Hello,

We sell floor-care appliances to families with pets, and we want a robot vacuum and mop with a docking station. Our customers will only fill water, tip waste and change the dust container. Everything else the set does itself: it empties the robot, refills it, washes and dries the mops, and clears out wound-up hair. We plan 60,000 sets a year.

The robot has to drive under furniture with 110 mm of clearance and between chair legs 400 mm apart. It crosses 18 mm door sills, keeps carpets with 8 mm pile dry, and leaves at most a 10 mm unmopped strip along a wall. It should travel at 0.25 m/s or more and run for an hour with everything on full power. Its suction is 7 kPa.

With the robot docked and the cord plugged in, the station may take 400 mm of wall, 550 mm of depth and 700 mm of height; the space above is free. It holds at least 3.5 litres of clean water, 2.5 litres of waste water and 2.5 litres of dust. It empties the robot with 20 kPa, washes with water at 60 °C and dries with air at 55 °C. It runs from a 230 V household socket and draws no more than 830 W. One person carries the set upstairs, so 14 kg empty is the limit.

It stands in kitchens and utility rooms, where water gets spilled. It must pass IEC 60335-1 and 60335-2-2.

We are a plastics moulder with our own assembly hall. Our moulds can have sliding side cores, but nothing that collapses or unscrews. Assembly is by hand with electric screwdrivers. The set should cost us no more than 190 euros to make, packing excluded.

Please send us a concept with your reasoning and an honest list of what still needs testing.

Kind regards,
Head of Product, Floor Care

## Design

**What the home asks of the robot**

I allow 4.4 kg, or 43 N, for the robot. The hard cases are the 18 mm sill, the climb into the station, and pressing wet pads on the floor without unloading the wheels. The 110 mm clearance leaves room for a lidar turret on an 84 mm deck, 100 mm in all. A camera alone would be lower, but the brief doesn't need that. A round body 350 mm across turns on the spot between the chair legs.

**A tower over half a robot**

Dust bag and suction motor take 259 mm side by side. Two 134 mm tanks beside them would make it 527 mm, which is over the 400 mm limit. Narrow ones would fit, but at about 400 mm high they are hard to fill under a kitchen tap. So I stack: tanks on top, where they lift out, the bag chamber under them, and the bay at the floor. A bay that swallowed the whole robot would have to be wider than 350 mm. With only the tail inside, the tower is 310 mm wide.

The robot backs in. Its mops, charging contacts and refill valve are all at the tail, so they arrive where the hoses and cables are. Nose first, each would need its own run out along the ramp.

**Getting the tail up the ramp**

Under the mops lie a wash tray and a 20 mm deep dust duct, so the robot parks 32 mm up at its centre. It stands 5 degrees nose down, and the tray drains to its front edge.

The lifted pads reach 164 mm behind the axle at 10 mm height, so they would hit the ramp long before the tyres reach it. A hollow between the wheel tracks doesn't help: the pads reach 129 mm from the centre line, and the tyres run at 106 to 125 mm. Instead a free roller under the tail hangs 3 mm lower than the pads and meets the ramp first. It lifts the tail while the sprung wheels drive on the floor. A 2 mm rail carries it over the emptying slot, and the brush roller's vanes have a 5 mm gap for that rail. A felt-faced shoe then presses the tail down to the height of spout and contacts.

The ramp's toe is the steepest part, 17.3 degrees: 43 N × 0.297 = 12.8 N, or 0.22 N m a wheel at 35 mm radius. The wheels are rated at 0.3 N m. The chocks that hold the parked robot need an estimated 0.43 N m a wheel for a moment, against a peak of 0.9.

**Wheels that keep their grip**

Each wheel hangs on a swing arm that is also its gear case. It drops 27 mm, so a wheel still reaches the floor beyond an 18 mm sill. Three 12:48 stages give 64:1. At 80 rpm the robot does 0.29 m/s, and 0.3 N m is then 2.5 W from a 4 W motor. Two steel weights in the nose, 126 g each, balance the mops. I estimate the centre of mass at 12 mm ahead of the axle with a full tank and wet pads; half of that or more comes from the weights.

For sills, two runners slope down under the nose from 21 to 5 mm. They lift the caster's bowl and the brush guard over the edge.

**Mopping to the wall**

A dragged plate would need a scrubbing drive in the station. Two spinning 128 mm discs scrub themselves on the tray's ribs. Fixed, they leave 46 mm dry beside the body. So the right one swings 57 degrees about a pin 48 mm away and reaches 174.7 mm, against a body half-width of 175. The side brush is on the same side. A second swing drive would only save the robot from choosing its direction, so cost rules it out.

A spring presses each pad with 3.4 N. At a wet friction of 0.7 and 44 mm mean radius that takes 0.10 N m, and the worm drive gives 0.22. Swinging while it spins needs at most 2.4 N × 60 mm, the pad's mean distance from the pin, or 0.14 N m against 0.25 rated. An M4 screw lifts each gearbox 10 mm; it has 20 N and holds without current.

**Dust and hair**

A rubber-vaned roller runs at 1,200 rpm with 0.06 N m, which is 3 N at the vane tips. Bristles would hold hair more firmly. While the robot is parked, a blade runs along a steel comb that reaches into the vanes.

The station sucks the bin empty through the roller's opening, so the robot needs no second port for dust. A flap in the bin's lid lets air in meanwhile. At 20 kPa the bag chamber's cover carries about 600 N over 298 cm². That force closes it, so magnets hold it and no latches are needed. Ribs 8 mm high, 13 mm apart, keep it near 19 MPa over a 155 mm span; PC-ABS yields at about 50.

**Hot water beside mains**

The 800 W suction motor and 30 W of electronics already make 830 W, so motor and heaters work in turn. A 700 W flow heater warms 3.7 ml/s by 45 K, with no boiler to keep hot. One pump and a three-way valve feed both the refill spout and the wash nozzle; two pumps would cost more. Foam along the sides and back of the tank well is meant to keep spills from the electrics, which the spill test must show. On the station's board the mains plugs sit along one edge, 44 mm from the nearest low-voltage plug, centre to centre.

**What 60,000 a year does to the pieces**

That volume pays for injection moulds for nearly all plastic pieces. Most walls get half a degree to one degree of draft, and cross holes use side slides. Shells are PC-ABS, in V0 grade for the station's shells and inner frames and for the robot's chassis and bottom cover. Tray and dust duct are PP. The moulded gears are acetal and PA6; the output gears run in sintered bronze bushes, the cluster gears on steel pins. Tyres and roller sleeve are moulded rubber; gaskets are die-cut foam.

The cost aim favours repeats: one tank and one lid mould serve both waters, one cluster gear is used five times, and both mops share one gearbox. Lidar, camera, fan, motors, pumps, heaters and battery are bought.

**Wiring, assembly and service**

One main board lies over the battery, and each unit has its own plug. Leads have slack at the wheel arms and the moving mops. Wheel modules, roller unit and battery go into the chassis from below and the bottom cover holds them in. Mop drives, fan and water tank go in from above, then main board, lidar and upper shell. The station's tower is built from its front shell backwards. Screwdrivers aren't enough for the dust duct's halves and the tank latches, which are welded: either your hall has a welder, or these joints must get screws or snaps. Owners remove bin, pads, roller, tray, bag and tanks without tools.

**Check against the brief**

- Under 110 mm, between legs 400 mm apart: met, 100 mm high; turning on the spot it sweeps 390 mm with the pads in, over the side brush's arms; the bristles beyond them bend. With the right pad out it would sweep 423 mm, so the pad has to swing in first.
- Owner's three jobs: missed. Someone must also change the 150 ml detergent cartridge and clear hair from the tray's drain. Unless you agree to that, the cartridge must go and the drain must pass hair by itself.
- Station space: met, 350 mm wide, about 470 mm deep with robot and cord, 600 mm high, against 400, 550 and 700.
- 18 mm sill: to be tested. The front edge clears it by 2 mm, but the tyres need high friction and the margin is small. The grip needed at the edge must be worked out, as it sets their rubber and lugs. The side brush's arms hang lower, 7 mm above the floor, and can meet the sill before the runners do. They must be moulded in soft rubber instead of nylon, so that they fold back at the edge; how well they then sweep is to be tested too.
- 8 mm carpet: to be tested. The pads lift 10 mm, which clears the pile by 2 mm if caster and tyres sink in alike. If the caster rides higher, the tail comes down and the pads may touch; the lift then needs a longer stroke.
- 10 mm strip at walls: the pad ends 0.3 mm inside the body's width, on the right side only; how closely the robot follows a wall is to be tested. While swung out, the pads leave 48 mm between them for the next lane.
- 0.25 m/s: met, 0.29.
- One hour: to be tested. 92 Wh at about 72 W of rated power is 77 minutes, before losses in motors and battery. If the motors' real currents bring the total above 92 W, the pack must grow.
- Tanks: met, 4.1 l clean against 3.5, 3.2 l waste at the full sensor against 2.5.
- Dust: to be tested. The bag as drawn holds about 2.5 l, which leaves no real margin, so it and its chamber must be made deeper.
- 7 and 20 kPa, 60 and 55 °C: units chosen for them; to be tested.
- 230 V, 830 W: missed while suction and charging coincide. The large loads work in turn, but 800 W and 30 W leave no room for losses in the power supply. Before release, the station must be made to throttle the robot's charging, which takes 20 V × 0.85 A = 17 W of the 30, while the suction motor runs, but not to nothing, because the current in the contacts tells the station that the robot is parked; the total is then to be tested.
- 14 kg: met at the budgeted 12.6 kg; to be weighed.
- Hair: missed at the roller's ends. The comb serves the middle 110 of 166 mm, because the blade needs room to park. A longer slot would take the blade through the foam that seals the roller's opening to the ramp, so before release the roller must be shortened to the comb's 110 mm and its shaft covered beyond that. It then sweeps a narrower lane. The rest is to be tested.
- IEC 60335: to be tested.
- 190 euros: not costed; bought units, moulding and assembly have yet to be added up. Shared moulds, one swing drive and one water pump serve it.

Docking is the other weak spot. The ribbed toe needs good tyre grip, some clearances on the way in are estimated at 1 to 2 mm, and the robot may run at most 9 mm off the station's centre line. A sum of the tolerances must show that those gaps stay open.

Four changes named above are not yet in the model: it still has nylon arms on the side brush, the full-length roller, the 2.5 l bag and no throttling of the robot's charging.

design.py (build123d, millimetres) builds the pieces and their assembly, and ends with product, the parts list, where each made piece names the folder of its shop programs. Its other words: bodies: what moves as one, the first standing still; joins: how the copies of a body hold; joints: a tree, each at 0 in the pose drawn; stops: copies that meet at the end of a range; couples: gears, screws, belts and cables; springs: their two ends; cables: drawn only; order: each copy with the way it comes from, and how far; show: about six seconds of the product at work; bends: pressed aside as the other moves; limbs: a latch, tab or flap that bends as part of its piece; yearly: how many are made in a year; spec: the ratings, loads, sizes and flows of such a product; drives: what moves each axis; tools: tool points with their payload. Part 1 of 5:

FILE: design.py
"""Robot vacuum and mop, parked in its service station."""

import math
from functools import cache

from build123d import *


YEARLY = 60000
DRAFT = 1  # degrees, on every moulded wall deeper than 3
LEAST_DRAFT, FIT_DRAFT = 0.6, 0.52  # ribs and bores; journals, seats and the deepest walls
SCREW, SMALL_SCREW = 2.9, 2.2  # tapping screws ST2.9 and ST2.2
PILOT, SMALL_PILOT = 2.3, 1.7
CLEAR, SMALL_CLEAR = 3.3, 2.5
BOSS, GRIP = 6.6, 9  # a screw boss and the depth of its pilot hole
SIDES = (1, -1)  # +x is the robot's left

# ---- Station: y = 0 at the mouth of the bay
HALF_WIDTH, FRONT_Y, SEAM_Y, REAR_Y = 155, -74, 67, 115
FRONT_HALF, CORNER_R, REAR_R = 152.5, 40, 8
SHELL_WALL, FRAME_WALL, SEAM_GAP = 3.5, 3, 0.4
FOOT_H, SHELL_TOP, REAR_TOP, STATION_TOP = 3, 572, 546, 600
BAY_HALF, BAY_MOUTH_HALF, BAY_TOP, BAY_REAR, OVERHANG_Z = 139.5, 128, 135, 48, 153
COVER_Y, COVER_TOP, COVER_BOTTOM, COVER_R = -43, 330, 141, 20
GROOVE_HALF, GROOVE_DEPTH, GROOVE_Z = 24, 15, (346, 555)
LENS_HALF, LENS_H = 25, 6.5
TANK_X, TANK_HALF, TANK_Y, TANK_R = 76, 67, (-54, 102), 32
TANK_FLOOR, TANK_RIM, TANK_WALL, LID_Z, LID_FOOT = 338, 569, 2.8, 571, 569.6
TANK_SEAL_T, FLANGE_GROW, FLANGE_UNDER = 4, 4.5, TANK_RIM - 2.6
HINGE_X, HINGE_HALF, HINGE_T, LATCH_HALF = 20, 7, 2.6, 12  # a lid hooks on two teeth in front and latches behind
RECESS_HALF, RECESS_Y, RECESS_Z, HANDLE_SCREWS, HANDLE_SEAT = 34, (-28, 68), 577, [(0, -20), (0, 60)], 594  # the handle in a lid's top
GUIDE_X, GUIDE_Z, GUIDE_HALF, GUIDE_NOSE, GUIDE_RIM = (94, 119), 97, 23, (107, 5.4), -4.4  # the black guides at both sides of the bay
GUIDE_SCREWS = [(s * 91.5, GUIDE_Z + z) for s in SIDES for z in (-5, 5)]
COVER_WALL, COVER_RIB, COVER_MAGNETS = 2.7, 8, [(s * 136, z) for s in SIDES for z in (190, 282)]
RAMP_HALF, RAMP_FRONT, RAMP_R, RAMP_TOP, RAMP_SLOPE, RAMP_WALL = 153.5, -281, 34, 62, 0.2, 3.3
RAMP_LIP, RAMP_TOE = 2, RAMP_FRONT + RAMP_R  # the front edge's height, and where the toe meets the slope
TRACK_X, TRACK_RIBS, TRACK_PITCH = (99, 141), 21, 7
RAIL_W, RAIL_H, RAIL_START, RAIL_LEVEL = 2, 4.4, -212, (-170, -114)  # the tail roller's rail; level under the parked robot's guard
SHOE_HALF, SHOE_WALL, SHOE_LAND, SHOE_Z, FELT_T = 11, 2.4, (18, 30), 128.8, 1  # the shoe presses the robot's tail under the bay's lintel and onto the spout
PARK_Y, PARK_Z, PARK_TILT = -127, 32, 5  # the floor under the parked robot's centre
PARKED = Location((0, PARK_Y, PARK_Z), (PARK_TILT, 0, 0))
BASE_TOP, BASE_FRONT, BASE_HALF = FOOT_H + 2.5, -116, 150
BULKHEAD_Y, CHAMBER_MOUTH, CHAMBER_REAR, CHAMBER_BEAD = -10, -67.1, 76, 1.3
CHAMBER_HALF, CHAMBER_Z, BAG_X, PLENUM_Z = 112, (166, 320), 34, 230
WELL_FLOOR = 331
VAC_AT, VAC_D, VAC_TAIL_D, VAC_LENGTH, VAC_RING = (93, 256), 100, 70, 96, 4.2
DUCT_X, DUCT_HALF, DUCT_DEPTH, DUCT_Y, DUCT_TOP, DUCT_WALL = -80, 23, 20, 88, 296, 1.8
TROUGH_HALF, TROUGH_Y, TROUGH_FLOOR, PARTITION_Y = 131, (-174, -127), 4, (-145.7, -143.7)
CUTTER_Y, CUTTER_Z, CUTTER_ROD_Y, CUTTER_HOME, CUTTER_TRAVEL, CARRIAGE_L = -156, 13, -166, 72, 150, 14
BLADE_Y, BLADE_T, BLADE_TIP = -148.4, 0.6, 32.3  # 3 mm inside the parked roller's vanes
SLOT_X, SLOT_Y = (-60, 52), (-152, -131.5)  # the emptying slot; the blade parks under a hood beside it
RAMP_SEAL_W, RAMP_SEAL_T, RAMP_SEAL_Z = 5.5, 5, 1
COMB_X, COMB_Z, COMB_ROOT, COMB_PITCH, COMB_FOOT, COMB_SCREWS = (-86, 80), (24, 33.7), 28.4, 4, 14.5, [(x, -160) for x in (-70, -4, 62)]
CHOCKS = ((-12.2, 2), (14.6, 3))  # crests before and behind each parked wheel: (y, z) in the robot's frame
TRAY_R, TRAY_DEPTH, TRAY_RIM, TRAY_DRAIN = 68, 7, 7, (0, 41)
PORTS, STANDPIPE_L = [(-35, 84), (14, 84)], 238  # in a tank's floor
FLOAT_AT, FLOAT_D, FLOAT_Z, FLOAT_RISE = (19, 0), 16, -26, 12  # from the top of the air pump's standpipe
CONTACT_X, DOCK_CONTACT_Z, SPOUT_Z = 22, 108, 112.1
DOCK_CONTACTS = [(s * CONTACT_X, DOCK_CONTACT_Z) for s in SIDES]
DOCK_BOARD_AT, DOCK_BOARD_SIZE = (-11, 84.5, 243), (90, 148)
DOCK_BOARD_HOLES = [(x * 40, y * 69) for x in SIDES for y in SIDES]
BASE_SCREWS = [(s * 145.5, z) for s in SIDES for z in (30, 115)]  # (x, z)
CHAMBER_SCREWS = [(s * 138, z) for s in SIDES for z in (174, 298)]
WELL_SCREWS = [(s * 76, 555) for s in SIDES]
REAR_LUG_Y, FLOOR_LUG_Y = 110, 101
REAR_SCREWS, FLOOR_SCREWS = [(s * 132, z) for z in (14, 537) for s in SIDES], [(s * 132, 325) for s in SIDES]
VAC_SCREWS = [(VAC_AT[0] + x * 31, VAC_AT[1] + z * 52) for x in SIDES for z in SIDES]
RAMP_SCREWS, RAMP_SCREW_Z = [(s * 124, -106) for s in SIDES], 19
TROUGH_SCREWS, TROUGH_SCREW_Z = [(x, TROUGH_Y[1] + 5.5) for x in (-122, 0, 122)], 19
TRAY_POSTS = [(s * 116, y) for s in SIDES for y in (-52, -4)]
FEET = [(s * x, y) for s in SIDES for x, y in ((130, -78), (138, 16), (118, 98))]
GIRDER_X = (135.4, 138.2)  # ribs that carry the base's tongue
CORD_AT, BEACON_AT, PLUG_AT, WASH_AT = (20, 140), (70, 98), (-70, 138, 0), (0, 60)
SPILL_AT = [(-22, 58), (-36, 58)]  # the air pump's outlet and the clean tank's overflow end over the tray
UNIT_Z = BASE_TOP + 7  # pumps and heaters stand on bosses
UNITS = {"air pump": (-126, 75, 0, 20), "water pump": (-39, 80, 0, 20), "valve": (-10, 80, 0, 17), "heater": (22, 80, 0, 21), "blower": (76, 80, 30, 0), "doser": (128, 76, 0, 17)}  # centre, and from there to a screw
UNIT_SIZES = {"air pump": (27, 60, 2), "water pump": (27, 66, 2), "valve": (20, 42, 3), "heater": (28, 90, 3), "doser": (20, 46, 2)}  # across, high, ports
ELBOW_AT, ELBOW_L, ELBOW_Z = (0, -85.1, BASE_TOP), 18, 6
NIPPLE_L, LAMP_AT, EMPTY_AT, FULL_AT = 6, (0, 326.5), (-TANK_X, 30), (40, 525)  # level sensors: under the clean tank, and at 3.2 l behind the dirty one
LEVEL_SENSOR, TRAY_FULL_AT, SENSOR_RIBS = (30, 14, 4), (-26, 153), (-12, 0, 12)  # a third lies under the tray's high end, in the parked robot's frame
TRAY_SENSOR = PARKED * Pos(*TRAY_FULL_AT, -TRAY_DEPTH - 2.3 - LEVEL_SENSOR[2])

# ---- Robot: origin on the floor under its centre, front toward -y
ROBOT_R, ROBOT_TOP = 175, 100
SKIRT_R, SKIRT_Z, SHOULDER_R, SHOULDER_Z, SKIN = 173, 24, 168, 82, 2.3
TOP_R, TOP_Z, DECK_Z, LID_SEAM = 150, 84, 81.2, -56
BUMPER_END, SHELL_START, BUMPER_RING_R, BUMPER_TRAVEL, STRIP_TOP = 8, 20, 155.5, 4, 29.5
STRIP_NOTCHES = [(31, 48), (72, 86)]  # in the strip's lower edge, from x to x
WINDOW_HALF, WINDOW_Z, BEVEL_HALF, BEVEL_Z = 64, (38, 71), 77, (34, 75)
CAMERA_Y, CAMERA_Z, OPTIC_PITCH = -152, 53, 26
LIDAR_AT, TURRET_R, TURRET_WELL_R, TURRET_BAND_Z, DISC_D, DISC_T = (0, -48), 36, 42, 92, 66, 0.6
TURRET_POSTS = (-90, 12, 168)
BUTTON_Y, BUTTON_HALF, BUTTON_W = -114, 20, 14
BRUSH_AT, BRUSH_R, BRUSH_ARM, BRUSH_ANGLE = (-98, -108), 78, 46, -67
CASTER_AT, CASTER_TRAIL, CASTER_R = (0, -125), 6, 10
TAIL_AT, TAIL_R, TAIL_HALF, TAIL_LUG_X, TAIL_PIN, TAIL_SKID = (160, 14), 7, 13, (13.8, 16), 3, (124, 8.5)  # (y, z); the tail roller hangs 3 below the lifted pads
PLATE = 2.4  # floors and decks
BELLY_Z, FLOOR_Z, ROOF_Z = 13, 22, 56.3
FLOOR_TOP, DECK_UNDER, ROOF_TOP = FLOOR_Z + PLATE, DECK_Z - PLATE, ROOF_Z + 2.2
MOUNT_Z = FLOOR_TOP + 7  # top of the chassis's low bosses
CHASSIS_R, CHASSIS_FRONT_R, PAN_R, PAN_REAR = 170, 164, 158, -52
RUNNER_X, RUNNER_W = (12.5, 36), 1.6  # two splayed runners lead a sill under the caster's bowl and the roller's guard; x at the front and the rear
RUNNER_LAND, RUNNER_Z, RUNNER_BREAK = (-133, -124), 5, (-108, -90)
MODULE, PINION, GEAR = 0.7, 12, 48  # all spur gears
STAGE = MODULE * (PINION + GEAR) / 2
GEAR_W, PINION_W, CASE_WALL = 3.8, 5.5, 1.8
BUSH_BORE, BUSH_D, BUSH_L, JOURNAL = 10, 13, 8, 9.84
WHEEL_R, WHEEL_X, HUB_R = 35, (106, 125), 28
ARM_X, ARM_RIM, ARM_LEVELS, WHEEL_MOTOR_X = 126, 142.4, (128.3, 133.8, 138.1), 136
ARM_PIVOT, ARM_DROP, HORN, HORN_R, SPRING_X, SPRING_L = (-73.5, 21), 21, (-66.5, 72), 4, 133.5, 80  # (y, z)
WHEEL_WELL_X, WHEEL_WELL_Y, WHEEL_ROOF = (100, 147.2), (-79.5, 38), 76.2
ROLLER_AT, ROLLER_R, ROLLER_X, HOOD_R, HOOD_FOOT = (-20, 19), 20, (-86.5, 79.5), 21.2, 7  # on its lower stop the vanes reach 1 mm into the floor
ROLLER_PIVOT, ROLLER_FLOAT, ROLLER_ARM_X, ROLLER_ARM_Z = (-68, 21), 5.7, (74, 81), (16.5, 25.5)
ROLLER_GEAR, ROLLER_CASE_X, ROLLER_CASE_RIM, ROLLER_LEVELS = 34, 82.5, 94.6, (84.8, 90.3)
ROLLER_CASE_SCREWS = [(-46, 19.5), (-8, 39.7), (-25.3, 56.4)]
MOUTH_HALF, MOUTH_Z, GASKET_T = 36, (30, 44), 4  # the bin's port to the fan
# The roller frame's outlet and the bin's inlet face the frame's pivot, so that the gasket slides between them at an even squeeze.
OUTLET_FACE, INLET_FACE = (78.2, 12), (82.8, 15)  # how far from the pivot, and how far each leans
OUTLET_Z, INLET_Z, BOX_REAR, BOX_TOP, ROLLER_GASKET_T = (28, 44), (35.2, 46.5), 12.2, 49, 6
BIN_X, BIN_Y, BIN_TOP, BIN_WALL = (-60, 74), (7.4, 60), 78.4, 1.8
BATTERY_HALF, BATTERY_Y, BATTERY_SOCKET_AT = 67.5, (-100.5, -63), (46.5, -71)
MOP_AT, MOP_R, MOP_LIFT, MOP_ARM, MOP_SWING, MOP_ANGLES = (65, 100), 64, 10, 48, 57, (105, -25)
MOP_PRESS, MOP_FLOAT = 2, 3  # the lift goes on so far after the pad has touched; the pad's sprung travel
WORM_Z, WORM_R, WORM_TEETH, MOP_MOTOR_X = 44, 3.5, 44, -17.2
WORM_Y = -(WORM_R + MODULE * WORM_TEETH / 2)
MOP_PIVOT, MOP_GUIDE, LIFT_AT, LIFT_FACE, NUT_Z, MOP_HUB_Z = (0, -MOP_ARM), (23, -12), (0, -33), 55.2, 57.9, 33  # in a mop's own frame
MOP_PIN_Z, MOP_PIN_L, MOP_END_PLAY = FLOOR_Z - 2.2, 55, 0.3  # a mop's pivot pin
MOP_SCREWS, BRACKET_SCREWS = [(-24, -2.3), (-24, -35.5), (14, -22)], [(-11, -42), (13, -27)]
FAN_AT, FAN_R, FAN_DUCT_Y, FAN_DUCT_TOP, FAN_SEAT = (0, 100), 31, 62, 46, 2
FAN_SCREWS, FAN_DUCT_SCREWS, EXHAUST_ANGLE = [(s * 27, 74) for s in SIDES], [(s * 37, 100) for s in SIDES], 60
WATER_Z, WATER_SCREWS, VALVE_Z, WATER_OUTLET = (29.5, 74), [(-40, 121), (26, 128)], 66, (31, 147, 33.4)
PUMP_AT, PUMP_SIZE, PUMP_EARS, SPEAKER_AT, CARPET_AT, RECEIVER_AT = (130, 70), (20, 26, 3), 16, (57, 77), (88, -102), (70, 141.5)
SPEAKER_D, CARPET_D, GEAR_PIN_SUNK, SENSOR_Z, OVERFLOW_AT = 23, 14, 0.9, FLOOR_Z + 1.2, (-48, 142)
WEIGHT_AT, WEIGHT_SIZE, WEIGHT_HOLES = (54, -111), (36, 15, 30), [(s * 10, 0) for s in SIDES]  # they keep the nose down when the wet mops are lifted
CLIFF_AT = [(s * x, y) for x, y in ((26, -148), (114, -90)) for s in SIDES]
SHELL_SCREWS, SHELL_SCREW_Z = [(88, -128), (-88, -128), (156, 30), (-156, 30), (84, 135), (-93.5, 129.5)], 69
WING_SCREWS = [(s * 128, -86) for s in SIDES]  # they hold the bottom cover up under the outer ends of the arms' pins
PAN_SCREWS = [(s * x, y) for x, y in ((30, -112), (84, -87), (54, -133)) for s in SIDES] + WING_SCREWS
COVER_SCREWS, DECK_WELL_Z, LID_MAGNETS = [(88, -74), (-88, -74), (0, -139)], 73, [(s * 118, 52) for s in SIDES]
MAIN_BOARD_Z, MAIN_BOARD_SCREWS, BOARD_T = 62, [(s * x, y) for x, y in ((60, -92), (48, -123)) for s in SIDES], 1.6
BUTTON_BOARD_Z, BUTTON_BOARD_SCREWS = 72, [(s * 36, BUTTON_Y) for s in SIDES]
LIDAR_SCREWS, LIDAR_SCREW_Z = [(39, -72), (-39, -72), (0, -4)], ROOF_TOP + 7
CAMERA_SCREWS, CAMERA_SCREW_Z = [(s * 42, -137) for s in SIDES], 44
LEAF_ANGLE, LEAF_R, LEAF_HALF, LEAF_T, LEAF_FOOT, LEAF_Z = 27, 164.9, 40, 0.4, 13, FLOOR_TOP
BUMPER_STOPS, BUMPER_SWITCH_AT, DROP_SWITCH_AT = [(s * 158, -11) for s in SIDES], (156.2, -27, FLOOR_TOP + 4), (113, -46, 56)
CONTACT_Y, CONTACT_SCREW_Y, CONTACT_T, CONTACT_HALF, CONTACT_TOP = 171.6, 159, 0.6, 6, 44


# ---------------------------------------------------------------- sketches and features
PLANES = {"z": Plane.XY, "y": Plane.XZ, "x": Plane.YZ}  # sketches lie in (x, y), (x, z) and (y, z)


def polar(r, angle, about=(0, 0)):
    return about[0] + r * math.cos(math.radians(angle)), about[1] + r * math.sin(math.radians(angle))


def poly(*corners):
    """A polygon; a third number rounds that corner."""
    points = [c[:2] for c in corners]
    if sum(a[0] * b[1] - a[1] * b[0] for a, b in zip(points, points[1:] + points[:1])) < 0:
        points.reverse()
    with BuildSketch() as sketch:
        Polygon(*points, align=None)
        for x, y, r in (c for c in corners if len(c) > 2 and c[2] > 0):
            fillet(sketch.vertices().sort_by_distance((x, y, 0))[0], r)
    return sketch.sketch


def rect(x0, x1, y0, y1, r=0):
    with BuildSketch() as sketch:
        with Locations(((x0 + x1) / 2, (y0 + y1) / 2)):
            RectangleRounded(abs(x1 - x0), abs(y1 - y0), r) if r else Rectangle(abs(x1 - x0), abs(y1 - y0))
    return sketch.sketch


def discs(d, *centres):
    with BuildSketch() as sketch:
        with Locations(*[tuple(c[:2]) for c in centres or [(0, 0)]]):
            Circle(d / 2)
    return sketch.sketch


def hexagon(across_flats, at=(0, 0)):
    return poly(*[polar(across_flats / math.sqrt(3), a, at) for a in range(0, 360, 60)])


def hull(*circles):
    """The outline round circles (x, y, r), taken anticlockwise."""
    ways = [math.degrees(math.atan2(b[1] - a[1], b[0] - a[0]) - math.acos((a[2] - b[2]) / math.dist(a[:2], b[:2]))) for a, b in zip(circles, circles[1:] + circles[:1])]
    with BuildSketch() as sketch:
        with BuildLine():
            for k, (c, after) in enumerate(zip(circles, circles[1:] + circles[:1])):
                turn = (ways[k] - ways[k - 1]) % 360
                ThreePointArc(*[polar(c[2], ways[k - 1] + turn * t, c) for t in (0, 0.5, 1)])
                Line(polar(c[2], ways[k], c), polar(after[2], ways[k], after))
        make_face()
    return sketch.sketch


def slot(a, b, width):
    return hull((*a, width / 2), (*b, width / 2))


def sector(r0, r1, a0, a1, about=(0, 0)):
    with BuildSketch() as sketch:
        with BuildLine():
            for r in (r0, r1):
                ThreePointArc(*[polar(r, a, about) for a in (a0, (a0 + a1) / 2, a1)])
            for a in (a0, a1):
                Line(polar(r0, a, about), polar(r1, a, about))
        make_face()
    face = sketch.face()
    return face if face.normal_at().Z > 0 else -face


def union(*sketches):
    return sketches[0] + list(sketches[1:])


def prism(sketches, start, end, axis="z", draft=DRAFT):
    """Solids that have the sketches' outlines at start, and narrow toward end."""
    plane = PLANES[axis]
    sign = -1 if axis == "y" else 1
    base, way = plane.offset(sign * start), plane.z_dir * sign * (end - start)
    solids = []
    for face in (f for s in (sketches if isinstance(sketches, (list, tuple)) else [sketches]) for f in s.faces()):
        solid = Solid.extrude(base.location * face, way)
        if draft and way.length > 3.01:
            sides = [f for f in solid.faces() if abs(f.normal_at().dot(plane.z_dir)) < 0.5]
            solid = solid.draft(sides, Plane(base.origin, z_dir=way), draft)
        solids.append(solid)
    return solids


def block(sketches, start, end, axis="z", draft=DRAFT):
    first, *rest = prism(sketches, start, end, axis, draft)
    return first + rest if rest else first


def pad(sketches, start, end, axis="z", draft=DRAFT):
    add(prism(sketches, start, end, axis, draft))


def pocket(sketches, start, end, axis="z", draft=DRAFT):
    add(prism(sketches, start, end, axis, draft), mode=Mode.SUBTRACT)


def cut(*solids):
    add(list(solids), mode=Mode.SUBTRACT)


def holes(d, centres, start, end, axis="z"):
    pocket(discs(d, *centres), start, end, axis, 0)


def turned(*profile):
    """The solid of an (r, z) profile about the z axis."""
    with BuildPart() as part:
        with BuildSketch(Plane.XZ):
            add(poly(*profile))
        revolve(axis=Axis.Z)
    return part.part


def bosses(centres, root, tip, axis="z", d=BOSS, pilot=PILOT):
    """Screw bosses, cored to their root."""
    pad(discs(d, *centres), tip, root + math.copysign(0.3, root - tip), axis, -LEAST_DRAFT)
    holes(pilot, centres, tip, root, axis)


def posts(centres, back, tip, axis="z", floor=GRIP, hole=PILOT, d=8.4, bore=4.8):
    """Tall bosses, hollow from the back of the wall that they stand on."""
    way = math.copysign(1, tip - back)
    pad(discs(d, *centres), tip, back, axis, -LEAST_DRAFT)
    pocket(discs(bore, *centres), tip - way * floor, back - way * 0.01, axis, -LEAST_DRAFT)
    holes(hole, centres, tip, tip - way * (floor + 0.1), axis)


def wells(centres, back, tip, axis="z"):
    """Tubes that sink a screw's head down to a boss."""
    posts(centres, back, tip, axis, floor=2.4, hole=CLEAR, d=10.4, bore=6.8)


def seat(sketches, mouth, floor, axis="z", draft=FIT_DRAFT):
    """A hole that grips in a straight land at its floor, and opens toward its mouth."""
    land = floor + math.copysign(2.9, mouth - floor)
    pocket(sketches, land, floor, axis, 0)
    pocket(sketches, land, mouth, axis, -draft)


def lead_in(sketches, mouth, floor, axis="z"):
    """A chamfer at a hole's mouth; the sketches are its outline there."""
    pocket(sketches, mouth, mouth + math.copysign(3.1, floor - mouth), axis, 20)


def rod(d, start, end, at=(0, 0), axis="z"):
    pad(discs(d, at), start, end, axis, 0)


def box(x0, x1, y0, y1, z0, z1, r=0):
    pad(rect(x0, x1, y0, y1, r), z0, z1, draft=0)


def mirrored(points):
    return [(s * p[0], *p[1:]) for s in SIDES for p in points]


# ---------------------------------------------------------------- station: shells
def tower_plan(inset, rear):
    """The tower's section; its sides close in toward the front."""
    half = FRONT_HALF + (HALF_WIDTH - FRONT_HALF) * (rear - FRONT_Y) / (SEAM_Y - FRONT_Y) - inset
    return poly((half, rear), (-half, rear), *[(s * (FRONT_HALF - inset), FRONT_Y + inset, CORNER_R - inset) for s in (-1, 1)])


def groove(grow):
    """The upright V groove with its bowed flanks."""
    half, deep = GROOVE_HALF + 1.6 * grow, FRONT_Y + GROOVE_DEPTH + grow
    low, high = GROOVE_Z[0] - grow, GROOVE_Z[1] + grow
    with BuildSketch() as section:
        with BuildLine():
            Polyline((-half, FRONT_Y + grow / 2), (-half, FRONT_Y - 1 + grow / 2), (half, FRONT_Y - 1 + grow / 2), (half, FRONT_Y + grow / 2))
            for s in SIDES:
                ThreePointArc((s * half, FRONT_Y + grow / 2), (s * (12 + 0.7 * grow), FRONT_Y + 5.6 + 0.8 * grow), (s * (2.5 + 0.5 * grow), deep))
            Line((2.5 + 0.5 * grow, deep), (-2.5 - 0.5 * grow, deep))
        make_face()
    ends = poly((FRONT_Y - 2, low - 0.5), (deep + 1, low + 3.7), (deep + 1, high - 3.7), (FRONT_Y - 2, high + 0.5))
    return block(section.sketch, low - 1, high + 1, draft=0) & block(ends, -40, 40, "x", 0)


def leaning(z, front, back):
    """Both faces of one of the base's upright walls, at a height."""
    lost = (z - BASE_TOP) * math.tan(math.radians(FIT_DRAFT))
    return front + lost, back - lost


def flange_faces(z):
    return leaning(z, SHELL_WALL + GRIP, SHELL_WALL + GRIP + 4.2)


def bay_faces(z):
    return leaning(z, BAY_REAR - 0.9, BAY_REAR + 3.5)


def tower_side():
    ahead = FRONT_Y - 1
    return poly((SEAM_Y, FOOT_H), (SEAM_Y, REAR_TOP), (55, REAR_TOP + 0.2, 9), (40, SHELL_TOP + 0.6, 10), (ahead, SHELL_TOP - 0.6), (ahead, COVER_TOP + 0.4),
                (COVER_Y, COVER_TOP, 16), (COVER_Y, OVERHANG_Z + 0.7), (0, OVERHANG_Z, 18), (0, FOOT_H + 0.7))


def tower_body(inset):
    """The front shell before it is hollowed."""
    step = rect(-BAY_HALF, BAY_HALF, -20, BAY_TOP + 2, 16)  # the bay's mouth lies a step behind its frame
    return (block(tower_plan(inset, SEAM_Y), 0, STATION_TOP, draft=0) & block(tower_side(), -160, 160, "x", 0)) - block(step, -1, 1.2, "y", 0)


def shoe_line(lift):
    """The underside of the shoe's felt in (y, z): from behind the dust cover down to a land on the parked robot's rim."""
    return [(COVER_Y, COVER_BOTTOM - 0.5 + lift), (SHOE_LAND[0], SHOE_Z + 0.2 + lift), (SHOE_LAND[1], SHOE_Z + lift)]


def shoe_plan(inset):
    flank = [(SHOE_HALF - inset - math.tan(math.radians(DRAFT)) * abs(y - SHELL_WALL / 2), y) for y in (COVER_Y, SHELL_WALL / 2, SHOE_LAND[1])]
    return poly(*flank, *[(-x, y) for x, y in reversed(flank)])


def shoe(inset):
    """It hangs under the overhang and runs on as a tongue into the bay; with an inset, the room in it, which is open behind."""
    (front, nose), knee, (tip, low) = shoe_line(FELT_T + inset)
    roof, eaves = OVERHANG_Z + SHOE_WALL - inset, -14
    back = [(tip, roof + 9), (eaves, roof + 9), (eaves, roof + 0.5)] if inset else [(tip, low + SHOE_WALL + 1), (-4, BAY_TOP + 13), (eaves, roof)]
    side = poly((front + inset, nose - inset / 5), knee, (tip, low), *back, (front + inset, roof))
    return block(side, -20, 20, "x", 0) & block(shoe_plan(inset), 0, COVER_TOP, draft=0)


def make_front_shell():
    wall, ahead = SHELL_WALL, FRONT_Y - 1
    room = poly((SEAM_Y + 1, 0), (SEAM_Y + 1, STATION_TOP), (ahead, STATION_TOP), (ahead, OVERHANG_Z + wall + 1.3), (wall, OVERHANG_Z + wall, 18 + wall), (wall, 0))
    with BuildPart() as part:
        add(tower_body(0))
        cut(block(tower_plan(wall, SEAM_Y + 1), 0, STATION_TOP, draft=0) & block(room, -160, 160, "x", 0))
        pocket([rect(-BAY_HALF, BAY_HALF, -20, RAMP_TOP - 2) + rect(-BAY_MOUTH_HALF, BAY_MOUTH_HALF, -30, BAY_TOP - 0.5, 22)], 1, wall + 1, "y", 0)
        add(groove(wall))
        cut(groove(0))
        add(shoe(0))
        cut(shoe(SHOE_WALL))
        # seat of the dust cover
        pad([poly((s * 122, OVERHANG_Z + 2), (s * 151, OVERHANG_Z + 2), (s * 151, 312), (s * 122, 312, 8)) for s in SIDES], COVER_Y, COVER_Y + FRAME_WALL, "y")
        holes(CLEAR, CHAMBER_SCREWS, COVER_Y, COVER_Y + FRAME_WALL, "y")
        pad(discs(11.4, *COVER_MAGNETS), COVER_Y + FRAME_WALL, COVER_Y + FRAME_WALL + 1.8, "y")
        holes(8.1, COVER_MAGNETS, COVER_Y, COVER_Y + 3, "y")
        pad([rect(x, math.copysign(152, x), z - 0.8, z + 0.8) for x, z in BASE_SCREWS], wall - 1, wall + GRIP - 1, "y")
        for x, z in BASE_SCREWS:
            bosses([(x, z)], wall, flange_faces(z)[0], "y")
        bosses(WELL_SCREWS, FRONT_Y + wall, FRONT_Y + wall + GRIP, "y")
    return part.part


def rear_plan(inset, front):
    half = HALF_WIDTH - inset
    return poly((half, front), (half - 0.8, REAR_Y - inset, REAR_R - inset), (0.8 - half, REAR_Y - inset, REAR_R - inset), (-half, front))


def make_rear_shell():
    front, inner = SEAM_Y + SEAM_GAP, REAR_Y - SHELL_WALL
    with BuildPart() as part:
        pad(rear_plan(0, front), 0, STATION_TOP, draft=0)
        add(block(poly((front, FOOT_H), (REAR_Y, FOOT_H + 0.5), (REAR_Y, REAR_TOP - 0.5), (front, REAR_TOP)), -160, 160, "x", 0), mode=Mode.INTERSECT)
        half = HALF_WIDTH - SHELL_WALL
        side = [(half, front - 0.5), (half - 0.8, inner - 2.6), (half - 3.4, inner)]
        pocket(poly(*side, *[(-x, y) for x, y in reversed(side)]), 0, STATION_TOP, draft=0)
        # ribs that lap into the front shell, vents, screw seats and the cord's hole
        lap = [block(poly((s * 148, SEAM_Y - 5), (s * 150.9, SEAM_Y - 5), (s * 151.1, front + 0.2), (s * 153, front + 0.2), (s * 152.3, inner - 3), (s * 149, inner + 1), (s * 147.3, inner + 1)), z - 2, z + 2, draft=0)
               & block(rect(s * 140, s * 160, z - 1.2, z + 1.2), inner + 1, SEAM_Y - 5, "y", LEAST_DRAFT) for s in SIDES for z in (70, 190, 380, 470)]
        add(lap)
        pocket([slot((VAC_AT[0] - 32, z), (VAC_AT[0] + 32, z), 3) for z in range(VAC_AT[1] - 32, VAC_AT[1] + 33, 8)], REAR_Y, inner, "y")
        pocket([slot((50, z), (102, z), 3) for z in range(36, 85, 8)], REAR_Y, inner, "y")
        pad(discs(10.4, *REAR_SCREWS), inner + 0.5, REAR_LUG_Y, "y")
        holes(6.8, REAR_SCREWS, REAR_Y, REAR_LUG_Y + 2.4, "y")
        holes(CLEAR, REAR_SCREWS, REAR_Y, REAR_LUG_Y, "y")
        wells(FLOOR_SCREWS, REAR_Y, FLOOR_LUG_Y, "y")
        holes(16.3, [CORD_AT], REAR_Y, inner, "y")  # M16 cable gland
        pad([rect(DUCT_X - 15, DUCT_X + 15, z - 0.8, z + 0.8) for z in (60, 250)], inner + 0.5, DUCT_Y + DUCT_DEPTH + 0.05, "y")
    return part.part


def cover_body(inset):
    with BuildPart() as part:
        pad(tower_plan(inset, COVER_Y + 30), 100, COVER_TOP + 5, draft=0)
        split(bisect_by=Plane((0, COVER_Y, COVER_BOTTOM + inset), z_dir=(0, math.tan(math.radians(DRAFT)), 1)))
        fillet(part.faces().sort_by(Axis.Z)[0].edges().sort_by(Axis.Y)[:-1], COVER_R - inset)
    return part.part


def make_dust_cover():
    wall, rear, top = COVER_WALL, COVER_Y - SEAM_GAP, COVER_TOP - SEAM_GAP
    grip_half, grip_z = 35, (142, 148.5)
    with BuildPart() as part:
        add(cover_body(0))
        pad(rect(-grip_half, grip_half, *grip_z, 2), -55, -70, "y")
        cut(cover_body(wall))
        add(block(poly((FRONT_Y - 1, 130), (rear, 130), (rear, top, 16), (FRONT_Y - 1, top + 0.4)), -160, 160, "x", 0), mode=Mode.INTERSECT)
        pocket(rect(2.2 - grip_half, grip_half - 2.2, grip_z[0] + 2, grip_z[1] - 1), -50, -67.5, "y")
        pocket(rect(-LENS_HALF, LENS_HALF, top - LENS_H, top + 5, 3), FRONT_Y, FRONT_Y + wall, "y")
        # magnet tubes
        add([tube & cover_body(1) for tube in prism(discs(11.2, *COVER_MAGNETS), rear, FRONT_Y, "y", -LEAST_DRAFT)])
        add([bore & cover_body(wall) for bore in prism(discs(7, *COVER_MAGNETS), rear, FRONT_Y, "y", LEAST_DRAFT)], mode=Mode.SUBTRACT)
        holes(8.1, COVER_MAGNETS, rear, COVER_Y - 3, "y")
        # a grid of ribs inside the gasket bears the suction
        low, step, high, end = CHAMBER_Z[0] + 5, PLENUM_Z + 5, CHAMBER_Z[1] - 6, CHAMBER_HALF - 8
        upright = [rect(x - 0.75, x + 0.75, low if x < BAG_X else step, high) for x in range(-end, end + 1, 13)]
        level = [rect(-end, end if z > step else BAG_X - 8, z - 0.75, z + 0.75) for z in range(low + 19, high, 26)]
        pad(union(*upright, *level), FRONT_Y + wall - 0.3, FRONT_Y + wall + COVER_RIB, "y", LEAST_DRAFT)
    return part.part


def make_status_lens():
    top = COVER_TOP - SEAM_GAP
    with BuildPart() as part:
        pad(poly((0.4 - LENS_HALF, top), (LENS_HALF - 0.4, top), *[(s * (LENS_HALF - 0.4), top - LENS_H + 0.4, 2.6) for s in SIDES]), FRONT_Y, FRONT_Y + SHELL_WALL, "y")
        pad(rect(3 - LENS_HALF, LENS_HALF - 3, top - 3.5, top + 10, 2), FRONT_Y + SHELL_WALL, FRONT_Y + SHELL_WALL + 1.8, "y")
    return part.part


def tank_plan(grow):
    half, (front, rear) = TANK_HALF + grow, TANK_Y
    return poly(*[(s * half, front - grow, TANK_R + grow) for s in (-1, 1)], *[(s * half, rear + grow, max(8 + grow / 2, 2)) for s in SIDES])


HINGE_Y = TANK_Y[0] - FLANGE_GROW - 0.2


def make_tank():
    floor = TANK_FLOOR + TANK_WALL
    with BuildPart() as part:
        pad(tank_plan(0), TANK_RIM, TANK_FLOOR)
        teeth = [rect(s * HINGE_X - HINGE_HALF, s * HINGE_X + HINGE_HALF, HINGE_Y - HINGE_T, TANK_Y[0], 1) for s in SIDES]
        pad(union(tank_plan(FLANGE_GROW), *teeth), FLANGE_UNDER, TANK_RIM)
        pad(tank_plan(1.4), TANK_RIM, LID_Z + 0.5)
        pocket(tank_plan(-TANK_WALL), LID_Z + 0.5, floor)
        pad(discs(13.6, *PORTS), TANK_FLOOR + 0.5, WELL_FLOOR, draft=LEAST_DRAFT)
        holes(10.1, PORTS, WELL_FLOOR, floor)
    return part.part


def make_tank_lid():
    wall = TANK_WALL
    recess = lambda grow: rect(-RECESS_HALF - grow, RECESS_HALF + grow, RECESS_Y[0] - grow, RECESS_Y[1] + grow, 8 + grow)
    with BuildPart() as part:
        pad(tank_plan(FLANGE_GROW), LID_FOOT, STATION_TOP)
        fillet(part.faces().sort_by(Axis.Z)[-1].edges(), 1.5)
        pocket(tank_plan(FLANGE_GROW - wall), LID_FOOT, STATION_TOP - wall)
        # sealing rib: hinge and latch press it a quarter into the foam
        pad(tank_plan(-0.9) - tank_plan(-2.3), LID_Z + 0.5 + 0.75 * TANK_SEAL_T, STATION_TOP - 1, draft=-LEAST_DRAFT)
        # room for the fingers under the handle
        pad(recess(wall), STATION_TOP - 1, RECESS_Z - wall)
        pocket(recess(0), STATION_TOP, RECESS_Z)
        bosses(HANDLE_SCREWS, RECESS_Z, HANDLE_SEAT)
        # two eyes that hook under the tank's teeth
        bar, inner, outer = FLANGE_UNDER - 0.05, HINGE_HALF + 0.3, HINGE_HALF + 3.5
        legs = [(x + s * inner, x + s * outer) for x in (-HINGE_X, HINGE_X) for s in SIDES]
        pad([rect(*leg, HINGE_Y - HINGE_T, HINGE_Y + 1) for leg in legs], LID_FOOT, LID_FOOT + 1.8)
        pad([rect(*leg, HINGE_Y - HINGE_T, HINGE_Y) for leg in legs], LID_FOOT, bar, draft=0)
        pad([rect(x - outer, x + outer, HINGE_Y - HINGE_T, HINGE_Y) for x in (-HINGE_X, HINGE_X)], bar, bar - 3)
    return part.part


def make_tank_handle():
    wall, foot = 2.4, STATION_TOP - 8
    plan = lambda inset: rect(inset - 11, 11 - inset, RECESS_Y[0] + 0.6 + inset, RECESS_Y[1] - 0.6 - inset, 4 - inset)
    with BuildPart() as part:
        pad(plan(0), foot, STATION_TOP)
        fillet(part.faces().sort_by(Axis.Z)[-1].edges(), 1)
        pocket(plan(wall), foot, STATION_TOP - wall)
        pad([slot(p, (0, p[1] + math.copysign(2, p[1])), 9.6) for p in HANDLE_SCREWS], STATION_TOP - 1, HANDLE_SEAT)
        pocket(discs(6.6, *HANDLE_SCREWS), STATION_TOP, HANDLE_SEAT + wall)
        holes(CLEAR, HANDLE_SCREWS, HANDLE_SEAT, STATION_TOP)
    return part.part


def make_tank_latch():  # welded to the lid's back; its barb snaps under the tank's flange, and a finger lifts its tail
    flange, t, catch = TANK_Y[1] + FLANGE_GROW, 2.2, 1.2
    skirt = lambda z: flange - (z - LID_FOOT) * math.tan(math.radians(DRAFT))
    top, root, barb, arm = STATION_TOP - 3, STATION_TOP - 11, FLANGE_UNDER - 0.05, flange + 0.4
    side = poly((skirt(top), top), (skirt(root), root), (arm, root - 1), (arm, barb), (flange - catch, barb), (flange - catch, barb - 0.8), (arm, barb - 3.8),
                (arm + 3, barb - 8), (arm + 4.6, barb - 7), (arm + t, barb - 2.8), (arm + t, top, 1))
    with BuildPart() as part:
        for s in SIDES:
            pad(side, 0, s * LATCH_HALF, "x", LEAST_DRAFT)
    return part.part


def make_guide():  # its back on y = 0; the robot's round tail runs in between the two noses
    wall, (inner, outer), rim = 2.4, GUIDE_X, GUIDE_RIM
    nose = GUIDE_NOSE[1] - bay_faces(GUIDE_Z)[0]
    plan = lambda inset: poly((inner + inset, 1), (inner + 0.7 + inset, nose + 11.4 + inset / 2, 4 - inset), (GUIDE_NOSE[0], nose + 1.35 * inset, 6 - inset), (outer - 0.7 - inset, nose + 10.6 + inset / 2, 4 - inset), (outer - inset, 1))
    height = lambda inset: block(rect(inner - 9, outer + 9, inset - GUIDE_HALF, GUIDE_HALF - inset), rim, nose - 1, "y")
    ears = [(x, z - GUIDE_Z) for x, z in GUIDE_SCREWS[:2]]
    with BuildPart() as part:
        add(block(plan(0), -30, 30, draft=0) & height(0))
        cut(block(plan(wall), -30, 30, draft=0) & height(wall))
        # feet on the bay's wall and bosses for its screws
        feet = [rect(inner + 0.1, inner + 9, s * (GUIDE_HALF - wall), s * GUIDE_HALF) for s in SIDES]
        pad([*feet, discs(BOSS, *ears)], rim, 0, "y", LEAST_DRAFT)
        pad(discs(BOSS, *ears), rim, rim - 3, "y")
        holes(PILOT, ears, 0, rim - 3, "y")
    return part.part


def make_tank_seal():  # closed cells
    with BuildPart() as part:
        pad(tank_plan(1.3) - tank_plan(-3.2), 0, TANK_SEAL_T, draft=0)
    return part.part


def make_standpipe():
    with BuildPart() as part:
        with BuildSketch():
            Circle(5)
            Circle(4, mode=Mode.SUBTRACT)
        extrude(amount=STANDPIPE_L)
    return part.part


def ramp_z(y):
    toe = (RAMP_TOP + RAMP_SLOPE * RAMP_FRONT - RAMP_LIP) * max(RAMP_TOE - y, 0) / (RAMP_TOE - RAMP_FRONT)
    return RAMP_TOP + RAMP_SLOPE * y - toe


def park_z(y):
    return PARK_Z + math.tan(math.radians(PARK_TILT)) * (y - PARK_Y)


RAMP_KNEE = (park_z(0) - RAMP_TOP) / (RAMP_SLOPE - math.tan(math.radians(PARK_TILT)))  # where the ramp eases to the parking slope


def ramp_plan(inset):
    half = RAMP_HALF - inset
    return poly((half, -SEAM_GAP - inset), (-half, -SEAM_GAP - inset), *[(s * half, RAMP_FRONT + inset, RAMP_R - inset) for s in (-1, 1)])


def under_deck(drop, half=160):
    """All that lies under the ramp's deck."""
    return block(poly((-300, -20), (5, -20), (5, park_z(5) - drop), *[(y, ramp_z(y) - drop) for y in (RAMP_KNEE, RAMP_TOE, -300)]), -half, half, "x", 0)


def ramp_body(inset):
    cheek = TRACK_X[1] + 1 + inset
    cheeks = block([poly((s * cheek, -10), (s * 160, -10), (s * 160, 70), (s * (cheek + 1.4), 70)) for s in SIDES], -300, 5, "y", 0)
    slope = block(poly((RAMP_TOE, -5), (5, -5), *[(y, ramp_z(y) - inset) for y in (5, RAMP_TOE)]), -160, 160, "x", 0)
    return (under_deck(inset) + (slope & cheeks)) & block(ramp_plan(inset), -1, 70)


def tray_plan(grow):
    return slot((-MOP_AT[0], MOP_AT[1]), MOP_AT, 2 * (TRAY_R + grow))


RAIL_X = sum(ROLLER_X) / 2  # under the gap in the middle of the roller's vanes


def ramp_rail():
    """Carries the tail roller through the seal, over the slot and the comb, and up to the tray's rim."""
    end, bridge = PARK_Y + MOP_AT[1] - TRAY_R - 1.4, BLADE_TIP - 1.2  # in the slot it lies over the trough's partition
    top = [(RAIL_START, ramp_z(RAIL_START) - 0.1), *[(y, park_z(y) + RAIL_H) for y in RAIL_LEVEL], (end, park_z(end) + TRAY_RIM)]
    side = poly(*top, *[(y, min(ramp_z(y), park_z(y)) - 1) for y in (end, RAMP_KNEE, RAIL_START)]) - rect(*SLOT_Y, 0, bridge)
    lengths = [(RAIL_START, BLADE_Y - 1), (BLADE_Y + 1.2, PARK_Y + LIP_Y - 0.7), (PARK_Y + LIP_Y + 3.2, end)]  # parted for the blade and the floor lip
    plans = [rect(RAIL_X - RAIL_W / 2, RAIL_X + RAIL_W / 2, *length) for length in lengths]
    return [rib & block(side, -20, 20, "x", 0) for rib in prism(plans, park_z(end) + TRAY_RIM, ramp_z(RAIL_START) - 2, draft=-LEAST_DRAFT)]

def make_ramp():
    with BuildPart() as part:
        add(ramp_body(0))
        cut(ramp_body(RAMP_WALL))
        pocket(poly((-300, -6), (5, -6), (5, FOOT_H), (-74, FOOT_H), (-96, 0), (-300, 0)), -160, 160, "x", 0)
        # grooves across the two wheel tracks
        starts = [RAMP_FRONT + 6 + k * TRACK_PITCH for k in range(TRACK_RIBS)]
        deck = lambda y: min(ramp_z(y), park_z(y))
        grooves = [poly((y, deck(y) + 1), (y + 0.3, deck(y) - 0.6), (y + 3.7, deck(y + 3.7) - 1), (y + 4, deck(y + 4) + 1)) for y in starts]
        add([g & block(ramp_plan(3.5), -1, 70, draft=0) for s in SIDES for g in prism(grooves, s * TRACK_X[0], s * TRACK_X[1], "x", 0)], mode=Mode.SUBTRACT)
        # openings for the tray, the base and the hair cutter; bosses and ribs underneath
        pocket(Pos(0, PARK_Y) * tray_plan(1.2), 60, 20, draft=0)
        pocket(poly((-BAY_HALF, -1), (BAY_HALF, -1), (BAY_HALF - 0.7, park_z(-3) - RAMP_WALL - 0.3), (0.7 - BAY_HALF, park_z(-3) - RAMP_WALL - 0.3)), -RAMP_WALL - 2.5, 1, "y", 0)
        pad(rect(CUTTER_ENDS[0] - 1.3, CUTTER_ENDS[1] + 0.9, BLADE_Y - 2.8, BLADE_Y + 3), COMB_ROOT, BLADE_TIP + 1.8)  # hoods over both ends of the blade's way
        pocket(rect(*SLOT_X, *SLOT_Y, 0.6), 20, 40, draft=0)
        pocket(rect(*COMB_X, BLADE_Y - 1, BLADE_Y + 1.2), COMB_ROOT - 2, COMB_ROOT + 0.4)
        pocket(rect(CUTTER_ENDS[0] + 0.4, CUTTER_ENDS[1] - 0.4, BLADE_Y - 1, BLADE_Y + 1.2), COMB_ROOT + 0.4, BLADE_TIP + 0.4)
        pad(discs(5.4, *COMB_SCREWS), COMB_Z[0] + BLADE_T, 27)
        pad(discs(5.4, *COMB_SCREWS), 27.5, COMB_Z[0] + 6.2)
        holes(SMALL_PILOT, COMB_SCREWS, COMB_Z[0], COMB_Z[0] + 5.3)
        pad(rect(DUCT_X - DUCT_HALF, DUCT_X + DUCT_HALF, TROUGH_Y[1] - 2, TROUGH_Y[1] - 0.2), BASE_TOP + DUCT_DEPTH + 0.4, 28.9)  # shuts the trough's gate over the duct
        add(PARKED * block(guard_window(RAMP_SEAL_W + 0.3) - guard_window(-0.3), -0.4, RAMP_SEAL_Z, draft=7))  # the seal's seat
        add(ramp_rail())
        chocks = [poly((y - 6, -1.2), (y + 6, -1.2), (y + 5.7, -0.3), (y, z), (y - 5.7, -0.3)) for y, z in CHOCKS]
        add([PARKED * chock for s in SIDES for chock in prism(chocks, s * (TRACK_X[0] + 2), s * (TRACK_X[1] - 11), "x", 0)])
        inside = under_deck(1)
        add([b & inside for b in prism(discs(BOSS, *RAMP_SCREWS, *TROUGH_SCREWS), RAMP_SCREW_Z, 40, draft=-LEAST_DRAFT)])
        holes(PILOT, RAMP_SCREWS + TROUGH_SCREWS, RAMP_SCREW_Z, RAMP_SCREW_Z + GRIP + 0.5)
        ribs = [rect(s * x - 0.8, s * x + 0.8, -266, TROUGH_Y[0] - 2) for s in SIDES for x in (12, 36, 60, 84, 108, 132)] + [rect(-131.9, 131.9, y - 0.8, y + 0.8) for y in (-240, -206, TROUGH_Y[0] - 4)]
        for rib in prism(ribs, 0, 40, draft=-LEAST_DRAFT):
            add(rib & inside)
    return part.part


def make_ramp_seal():  # one on each side of the rail; they meet the roller's guard, so that the station sucks through the bin
    ring = Pos(-RAIL_X, -ROLLER_AT[0]) * (guard_window(RAMP_SEAL_W) - guard_window(0))
    with BuildPart() as part:
        pad(ring & rect(RAIL_W / 2, 100, -50, 50), 0, RAMP_SEAL_T, draft=0)
    return part.part


# ---------------------------------------------------------------- station: inside
def beacon_outline(grow):
    x, z = BEACON_AT
    return rect(x - 11 - grow, x + 11 + grow, z - 4 - grow, z + 4 + grow, 1 + grow)


def base_side_holes():
    """What the slides of the base's mould pierce: (sketches, from y, to y)."""
    louvres = [slot((52, z), (100, z), 3.5) for z in (56, 63, 70)]
    wall = [discs(7, (0, SPOUT_Z)), discs(6.4, WASH_AT), beacon_outline(0.1), discs(6.2, *SPILL_AT), discs(CLEAR, *DOCK_CONTACTS, *GUIDE_SCREWS), *louvres]
    flanges = [([discs(CLEAR, *pair)], *flange_faces(BASE_TOP)) for pair in (BASE_SCREWS[:2], BASE_SCREWS[2:])]
    return [(wall, *bay_faces(BASE_TOP)), *flanges, *[([discs(PILOT, p)], REAR_LUG_Y, REAR_LUG_Y - 9) for p in REAR_SCREWS[:2]]]


def unit_screws(name):
    x, y, dx, dy = UNITS[name]
    return [(x + s * dx, y + s * dy) for s in SIDES]


def make_base():
    flange, top, (inner, outer) = flange_faces(BASE_TOP), CHAMBER_Z[0] - 2.8, bay_faces(BASE_TOP)
    bay = lambda grow: poly(*[(s * (BAY_HALF - 1.6 + grow), -40) for s in (-1, 1)], *[(s * (BAY_HALF - 1.6 + grow), BAY_REAR + grow, 34 + grow) for s in SIDES])
    with BuildPart() as part:
        pad(rect(-BASE_HALF, BASE_HALF, SHELL_WALL + 0.5, REAR_Y - SHELL_WALL - 1, 5) + rect(-GIRDER_X[1] - 0.6, GIRDER_X[1] + 0.6, BASE_FRONT, 20, 5), FOOT_H, BASE_TOP)
        under_ramp = block(poly((BASE_FRONT, 0), (20, 0), *[(y, park_z(y) - RAMP_WALL - 1.2) for y in (20, BASE_FRONT)]), -160, 160, "x", 0)
        add([girder & under_ramp for girder in prism([rect(s * GIRDER_X[0], s * GIRDER_X[1], BASE_FRONT + 6, flange[1] - 1) for s in SIDES], BASE_TOP, 45, draft=LEAST_DRAFT)])
        # the bay's wall and the flanges that screw to the front shell
        wall = block(bay(outer - BAY_REAR), BASE_TOP, top, draft=FIT_DRAFT) - block(bay(inner - BAY_REAR), BASE_TOP, top, draft=-FIT_DRAFT)
        add(wall & block(rect(-160, 160, flange[0], 60), BASE_TOP, 200, draft=FIT_DRAFT))
        pad([rect(s * (BAY_HALF - 2), s * BASE_HALF, *flange) for s in SIDES], BASE_TOP, 124, draft=FIT_DRAFT)
        for x, half, high in ((DUCT_X, DUCT_HALF + 1, DUCT_DEPTH + 1.5), (ELBOW_AT[0], 5.3, ELBOW_Z + 6), (TRAY_FULL_AT[0], 4, ELBOW_Z + 6)):  # gates for the duct, the drain hose and the tray sensor's lead
            pocket(rect(x - half, x + half, BAY_REAR - 3, BAY_REAR + 8), FOOT_H, BASE_TOP + high)
        pad([rect(x - 3.4, x + 3.4, REAR_LUG_Y - 8.5, REAR_LUG_Y - 0.06) for x, z in REAR_SCREWS[:2]], REAR_SCREWS[0][1] + 3.4, BASE_TOP - 1, draft=-LEAST_DRAFT)
        pocket([rect(x - 1.8, x + 1.8, REAR_LUG_Y - 7, REAR_LUG_Y - 1.6) for x, z in REAR_SCREWS[:2]], FOOT_H, REAR_SCREWS[0][1] - 3.2)
        for sketches, start, end in base_side_holes():
            pocket(sketches, start, end, "y", 0)
        wells(RAMP_SCREWS, FOOT_H, RAMP_SCREW_Z)
        bosses([p for name in UNITS for p in unit_screws(name)], BASE_TOP - 1, UNIT_Z)
        under_tray = under_deck((TRAY_DEPTH + 2) / math.cos(math.radians(PARK_TILT)))
        add([t & under_tray for t in prism(discs(12, *TRAY_POSTS) - discs(8, *TRAY_POSTS), BASE_TOP, 40, draft=LEAST_DRAFT)])
        # three ribs hold the level sensor under the tray
        (x, y, z), half = TRAY_SENSOR.position, LEVEL_SENSOR[1] / 2
        under_sensor = TRAY_SENSOR * block(rect(-20, 20, -20, 20), 0, -50, draft=0)
        add([rib & under_sensor for rib in prism([rect(x + dx - 0.8, x + dx + 0.8, y - half, y + half) for dx in SENSOR_RIBS], z + 1, BASE_TOP, draft=-LEAST_DRAFT)])
    return part.part


def make_bag_chamber():
    (low, high), wall, back = CHAMBER_Z, FRAME_WALL, BULKHEAD_Y + FRAME_WALL
    with BuildPart() as part:
        pad(rect(-148, 148, low - 5, WELL_FLOOR, 6), BULKHEAD_Y, back, "y")
        pad(rect(-CHAMBER_HALF - 2, CHAMBER_HALF + 2, low - 2, high + 2, 4), CHAMBER_MOUTH, BULKHEAD_Y, "y", -LEAST_DRAFT)
        pad(poly((-CHAMBER_HALF - 1.9, low - 1.9), (BAG_X + 1.9, low - 1.9), (BAG_X + 1.9, high + 1.9, 4), (-CHAMBER_HALF - 1.9, high + 1.9, 4)), back, CHAMBER_REAR + wall, "y", LEAST_DRAFT)
        pad([rect(-146, 0.5 - CHAMBER_HALF, low - 1.9, low + 0.9), rect(BAG_X - 0.5, 146, low - 1.9, low + 0.9)], back, BAY_REAR + 4, "y", LEAST_DRAFT)  # roof of the bay
        pad(discs(38.1, VAC_AT) - discs(35, VAC_AT), back, back + 2.5, "y")
        # bag room, the plenum before the motor, and the detergent's pocket
        pocket(rect(-CHAMBER_HALF, BAG_X, low, high, 2), CHAMBER_MOUTH, CHAMBER_REAR, "y", LEAST_DRAFT)
        pocket(rect(BAG_X - 20, CHAMBER_HALF, PLENUM_Z, high, 2), CHAMBER_MOUTH, BULKHEAD_Y, "y", LEAST_DRAFT)
        pocket(rect(BAG_X + 2, CHAMBER_HALF, low, PLENUM_Z - 2, 2), CHAMBER_MOUTH, BULKHEAD_Y, "y", LEAST_DRAFT)
        # a narrow bead on the rim presses into the cover's gasket
        rooms = [poly((-CHAMBER_HALF - 0.5, low - 0.5, 2.5), (BAG_X + 0.5, low - 0.5, 2.5), (BAG_X + 0.5, PLENUM_Z - 0.5), (CHAMBER_HALF + 0.5, PLENUM_Z - 0.5, 2.5), (CHAMBER_HALF + 0.5, high + 0.5, 2.5), (-CHAMBER_HALF - 0.5, high + 0.5, 2.5)),
                 rect(BAG_X + 1.5, CHAMBER_HALF + 0.5, low - 0.5, PLENUM_Z - 1.5, 2.5)]
        pad(rect(-CHAMBER_HALF - 1.5, CHAMBER_HALF + 1.5, low - 1.5, high + 1.5, 3.5) - rooms, CHAMBER_MOUTH, CHAMBER_MOUTH - CHAMBER_BEAD, "y")
        pocket([sector(5, 17, a + 8, a + 82, VAC_AT) for a in range(0, 360, 90)], BULKHEAD_Y, back, "y")
        pocket(rect(DUCT_X - DUCT_HALF - 0.2, DUCT_X + DUCT_HALF + 0.2, DUCT_TOP - DUCT_DEPTH - 0.2, DUCT_TOP + 0.2), CHAMBER_REAR, CHAMBER_REAR + wall, "y")
        holes(7, [DETERGENT_HOSE_AT], BULKHEAD_Y, back, "y")
        holes(5.05, [LAMP_AT], BULKHEAD_Y, back, "y")
        holes(4, [BAG_SWITCH_AT], CHAMBER_REAR, CHAMBER_REAR + wall, "y")
        posts(CHAMBER_SCREWS, back, COVER_Y + FRAME_WALL, "y")
        pad(discs(BOSS, *VAC_SCREWS), BULKHEAD_Y - 7, BULKHEAD_Y, "y", -LEAST_DRAFT)
        holes(PILOT, VAC_SCREWS, back, BULKHEAD_Y - 5.5, "y")
        bosses(dock_board_screws(), CHAMBER_REAR + wall, DOCK_BOARD_AT[1], "y", d=5.4, pilot=SMALL_PILOT)
    return part.part


BAG_SWITCH_AT, DETERGENT_HOSE_AT = (-80, 236), (85, 186)


def dock_board_screws():
    return [(DOCK_BOARD_AT[0] - x, DOCK_BOARD_AT[2] + y) for x, y in DOCK_BOARD_HOLES]


def make_cover_gasket():
    low, high = CHAMBER_Z
    with BuildPart() as part:
        pad(rect(-CHAMBER_HALF - 4, CHAMBER_HALF + 4, low - 5, high + 2.6, 5), 0, 4, draft=0)
        pocket([poly((3 - CHAMBER_HALF, low + 3, 5), (BAG_X - 3, low + 3, 5), (BAG_X - 3, PLENUM_Z + 3, 3), (CHAMBER_HALF - 3, PLENUM_Z + 3, 5), (CHAMBER_HALF - 3, high - 4, 5), (3 - CHAMBER_HALF, high - 4, 5)),
                rect(BAG_X + 5, CHAMBER_HALF - 3, low + 3, PLENUM_Z - 5, 5)], 0, 4, draft=0)
    return part.part


def well_plan(grow):
    return union(*[Pos(s * TANK_X, 0) * tank_plan(grow) for s in SIDES], rect(-40, 40, -40 - grow, TANK_Y[1] + grow))


def deck_plan(gap):
    """The top of the tower, so far inside its shells."""
    return union(tower_plan(SHELL_WALL + gap, SEAM_Y + 2), rear_plan(SHELL_WALL + gap, SEAM_Y))


WELL_GAP = 1.4


def well_side_holes():
    """What the slides of the tank well's mould pierce."""
    ear = FRONT_Y + SHELL_WALL + GRIP
    return [*[([discs(CLEAR, p)], ear - 0.2, ear + FRAME_WALL + 0.2) for p in WELL_SCREWS], *[([discs(PILOT, p)], y + 0.2, y - 9.2) for y, pair in ((REAR_LUG_Y, REAR_SCREWS[2:]), (FLOOR_LUG_Y, FLOOR_SCREWS)) for p in pair]]


def make_tank_well():
    wall, ear, floor = FRAME_WALL, FRONT_Y + SHELL_WALL + GRIP, WELL_FLOOR + FRAME_WALL
    under = REAR_TOP - wall
    with BuildPart() as part:
        pad(well_plan(1 + wall), REAR_TOP, WELL_FLOOR)
        pad(deck_plan(WELL_GAP) - poly((-31, FRONT_Y), (31, FRONT_Y), (8, -54), (-8, -54)), under, REAR_TOP)
        pocket(well_plan(1), REAR_TOP, floor)
        pad([rect(x - 7, x + 7, ear, ear + wall) for x, z in WELL_SCREWS], REAR_TOP, WELL_SCREWS[0][1] + 5, draft=LEAST_DRAFT)
        pad([rect(x - 3.4, x + 3.4, TANK_Y[1] + 2, REAR_LUG_Y) for x, z in REAR_SCREWS[2:]], under + 0.5, REAR_SCREWS[2][1] - 3.4, draft=LEAST_DRAFT)
        pad([rect(x - 3.4, x + 3.4, FLOOR_LUG_Y - 9, FLOOR_LUG_Y) for x, z in FLOOR_SCREWS], WELL_FLOOR + 1, FLOOR_SCREWS[0][1] - 3.4, draft=LEAST_DRAFT)
        pocket([rect(x - 1.7, x + 1.7, TANK_Y[1] + 3, REAR_LUG_Y - 1.5) for x, z in REAR_SCREWS[2:]], REAR_TOP, REAR_SCREWS[2][1] + 3)
        pocket([rect(x - 1.7, x + 1.7, FLOOR_LUG_Y - 7.4, FLOOR_LUG_Y - 3) for x, z in FLOOR_SCREWS], floor, FLOOR_SCREWS[0][1] + 3)
        for sketches, start, end in well_side_holes():
            pocket(sketches, start, end, "y", 0)
        # ribs that the tanks stand on, and the two that guide them
        pad([rect(s * 24, s * 128, y - 0.9, y + 0.9) for s in SIDES for y in (-30, 20, 66)], floor - 0.5, TANK_FLOOR)
        pad([rect(s * 10.3, s * 12.3, -10, 85) for s in SIDES], floor - 0.5, floor + 14)
        holes(17, well_ports(), WELL_FLOOR, floor)
        holes(5, [EMPTY_AT], WELL_FLOOR, floor)
    return part.part


def well_ports():
    return [(s * TANK_X + x, y) for s in SIDES for x, y in PORTS]
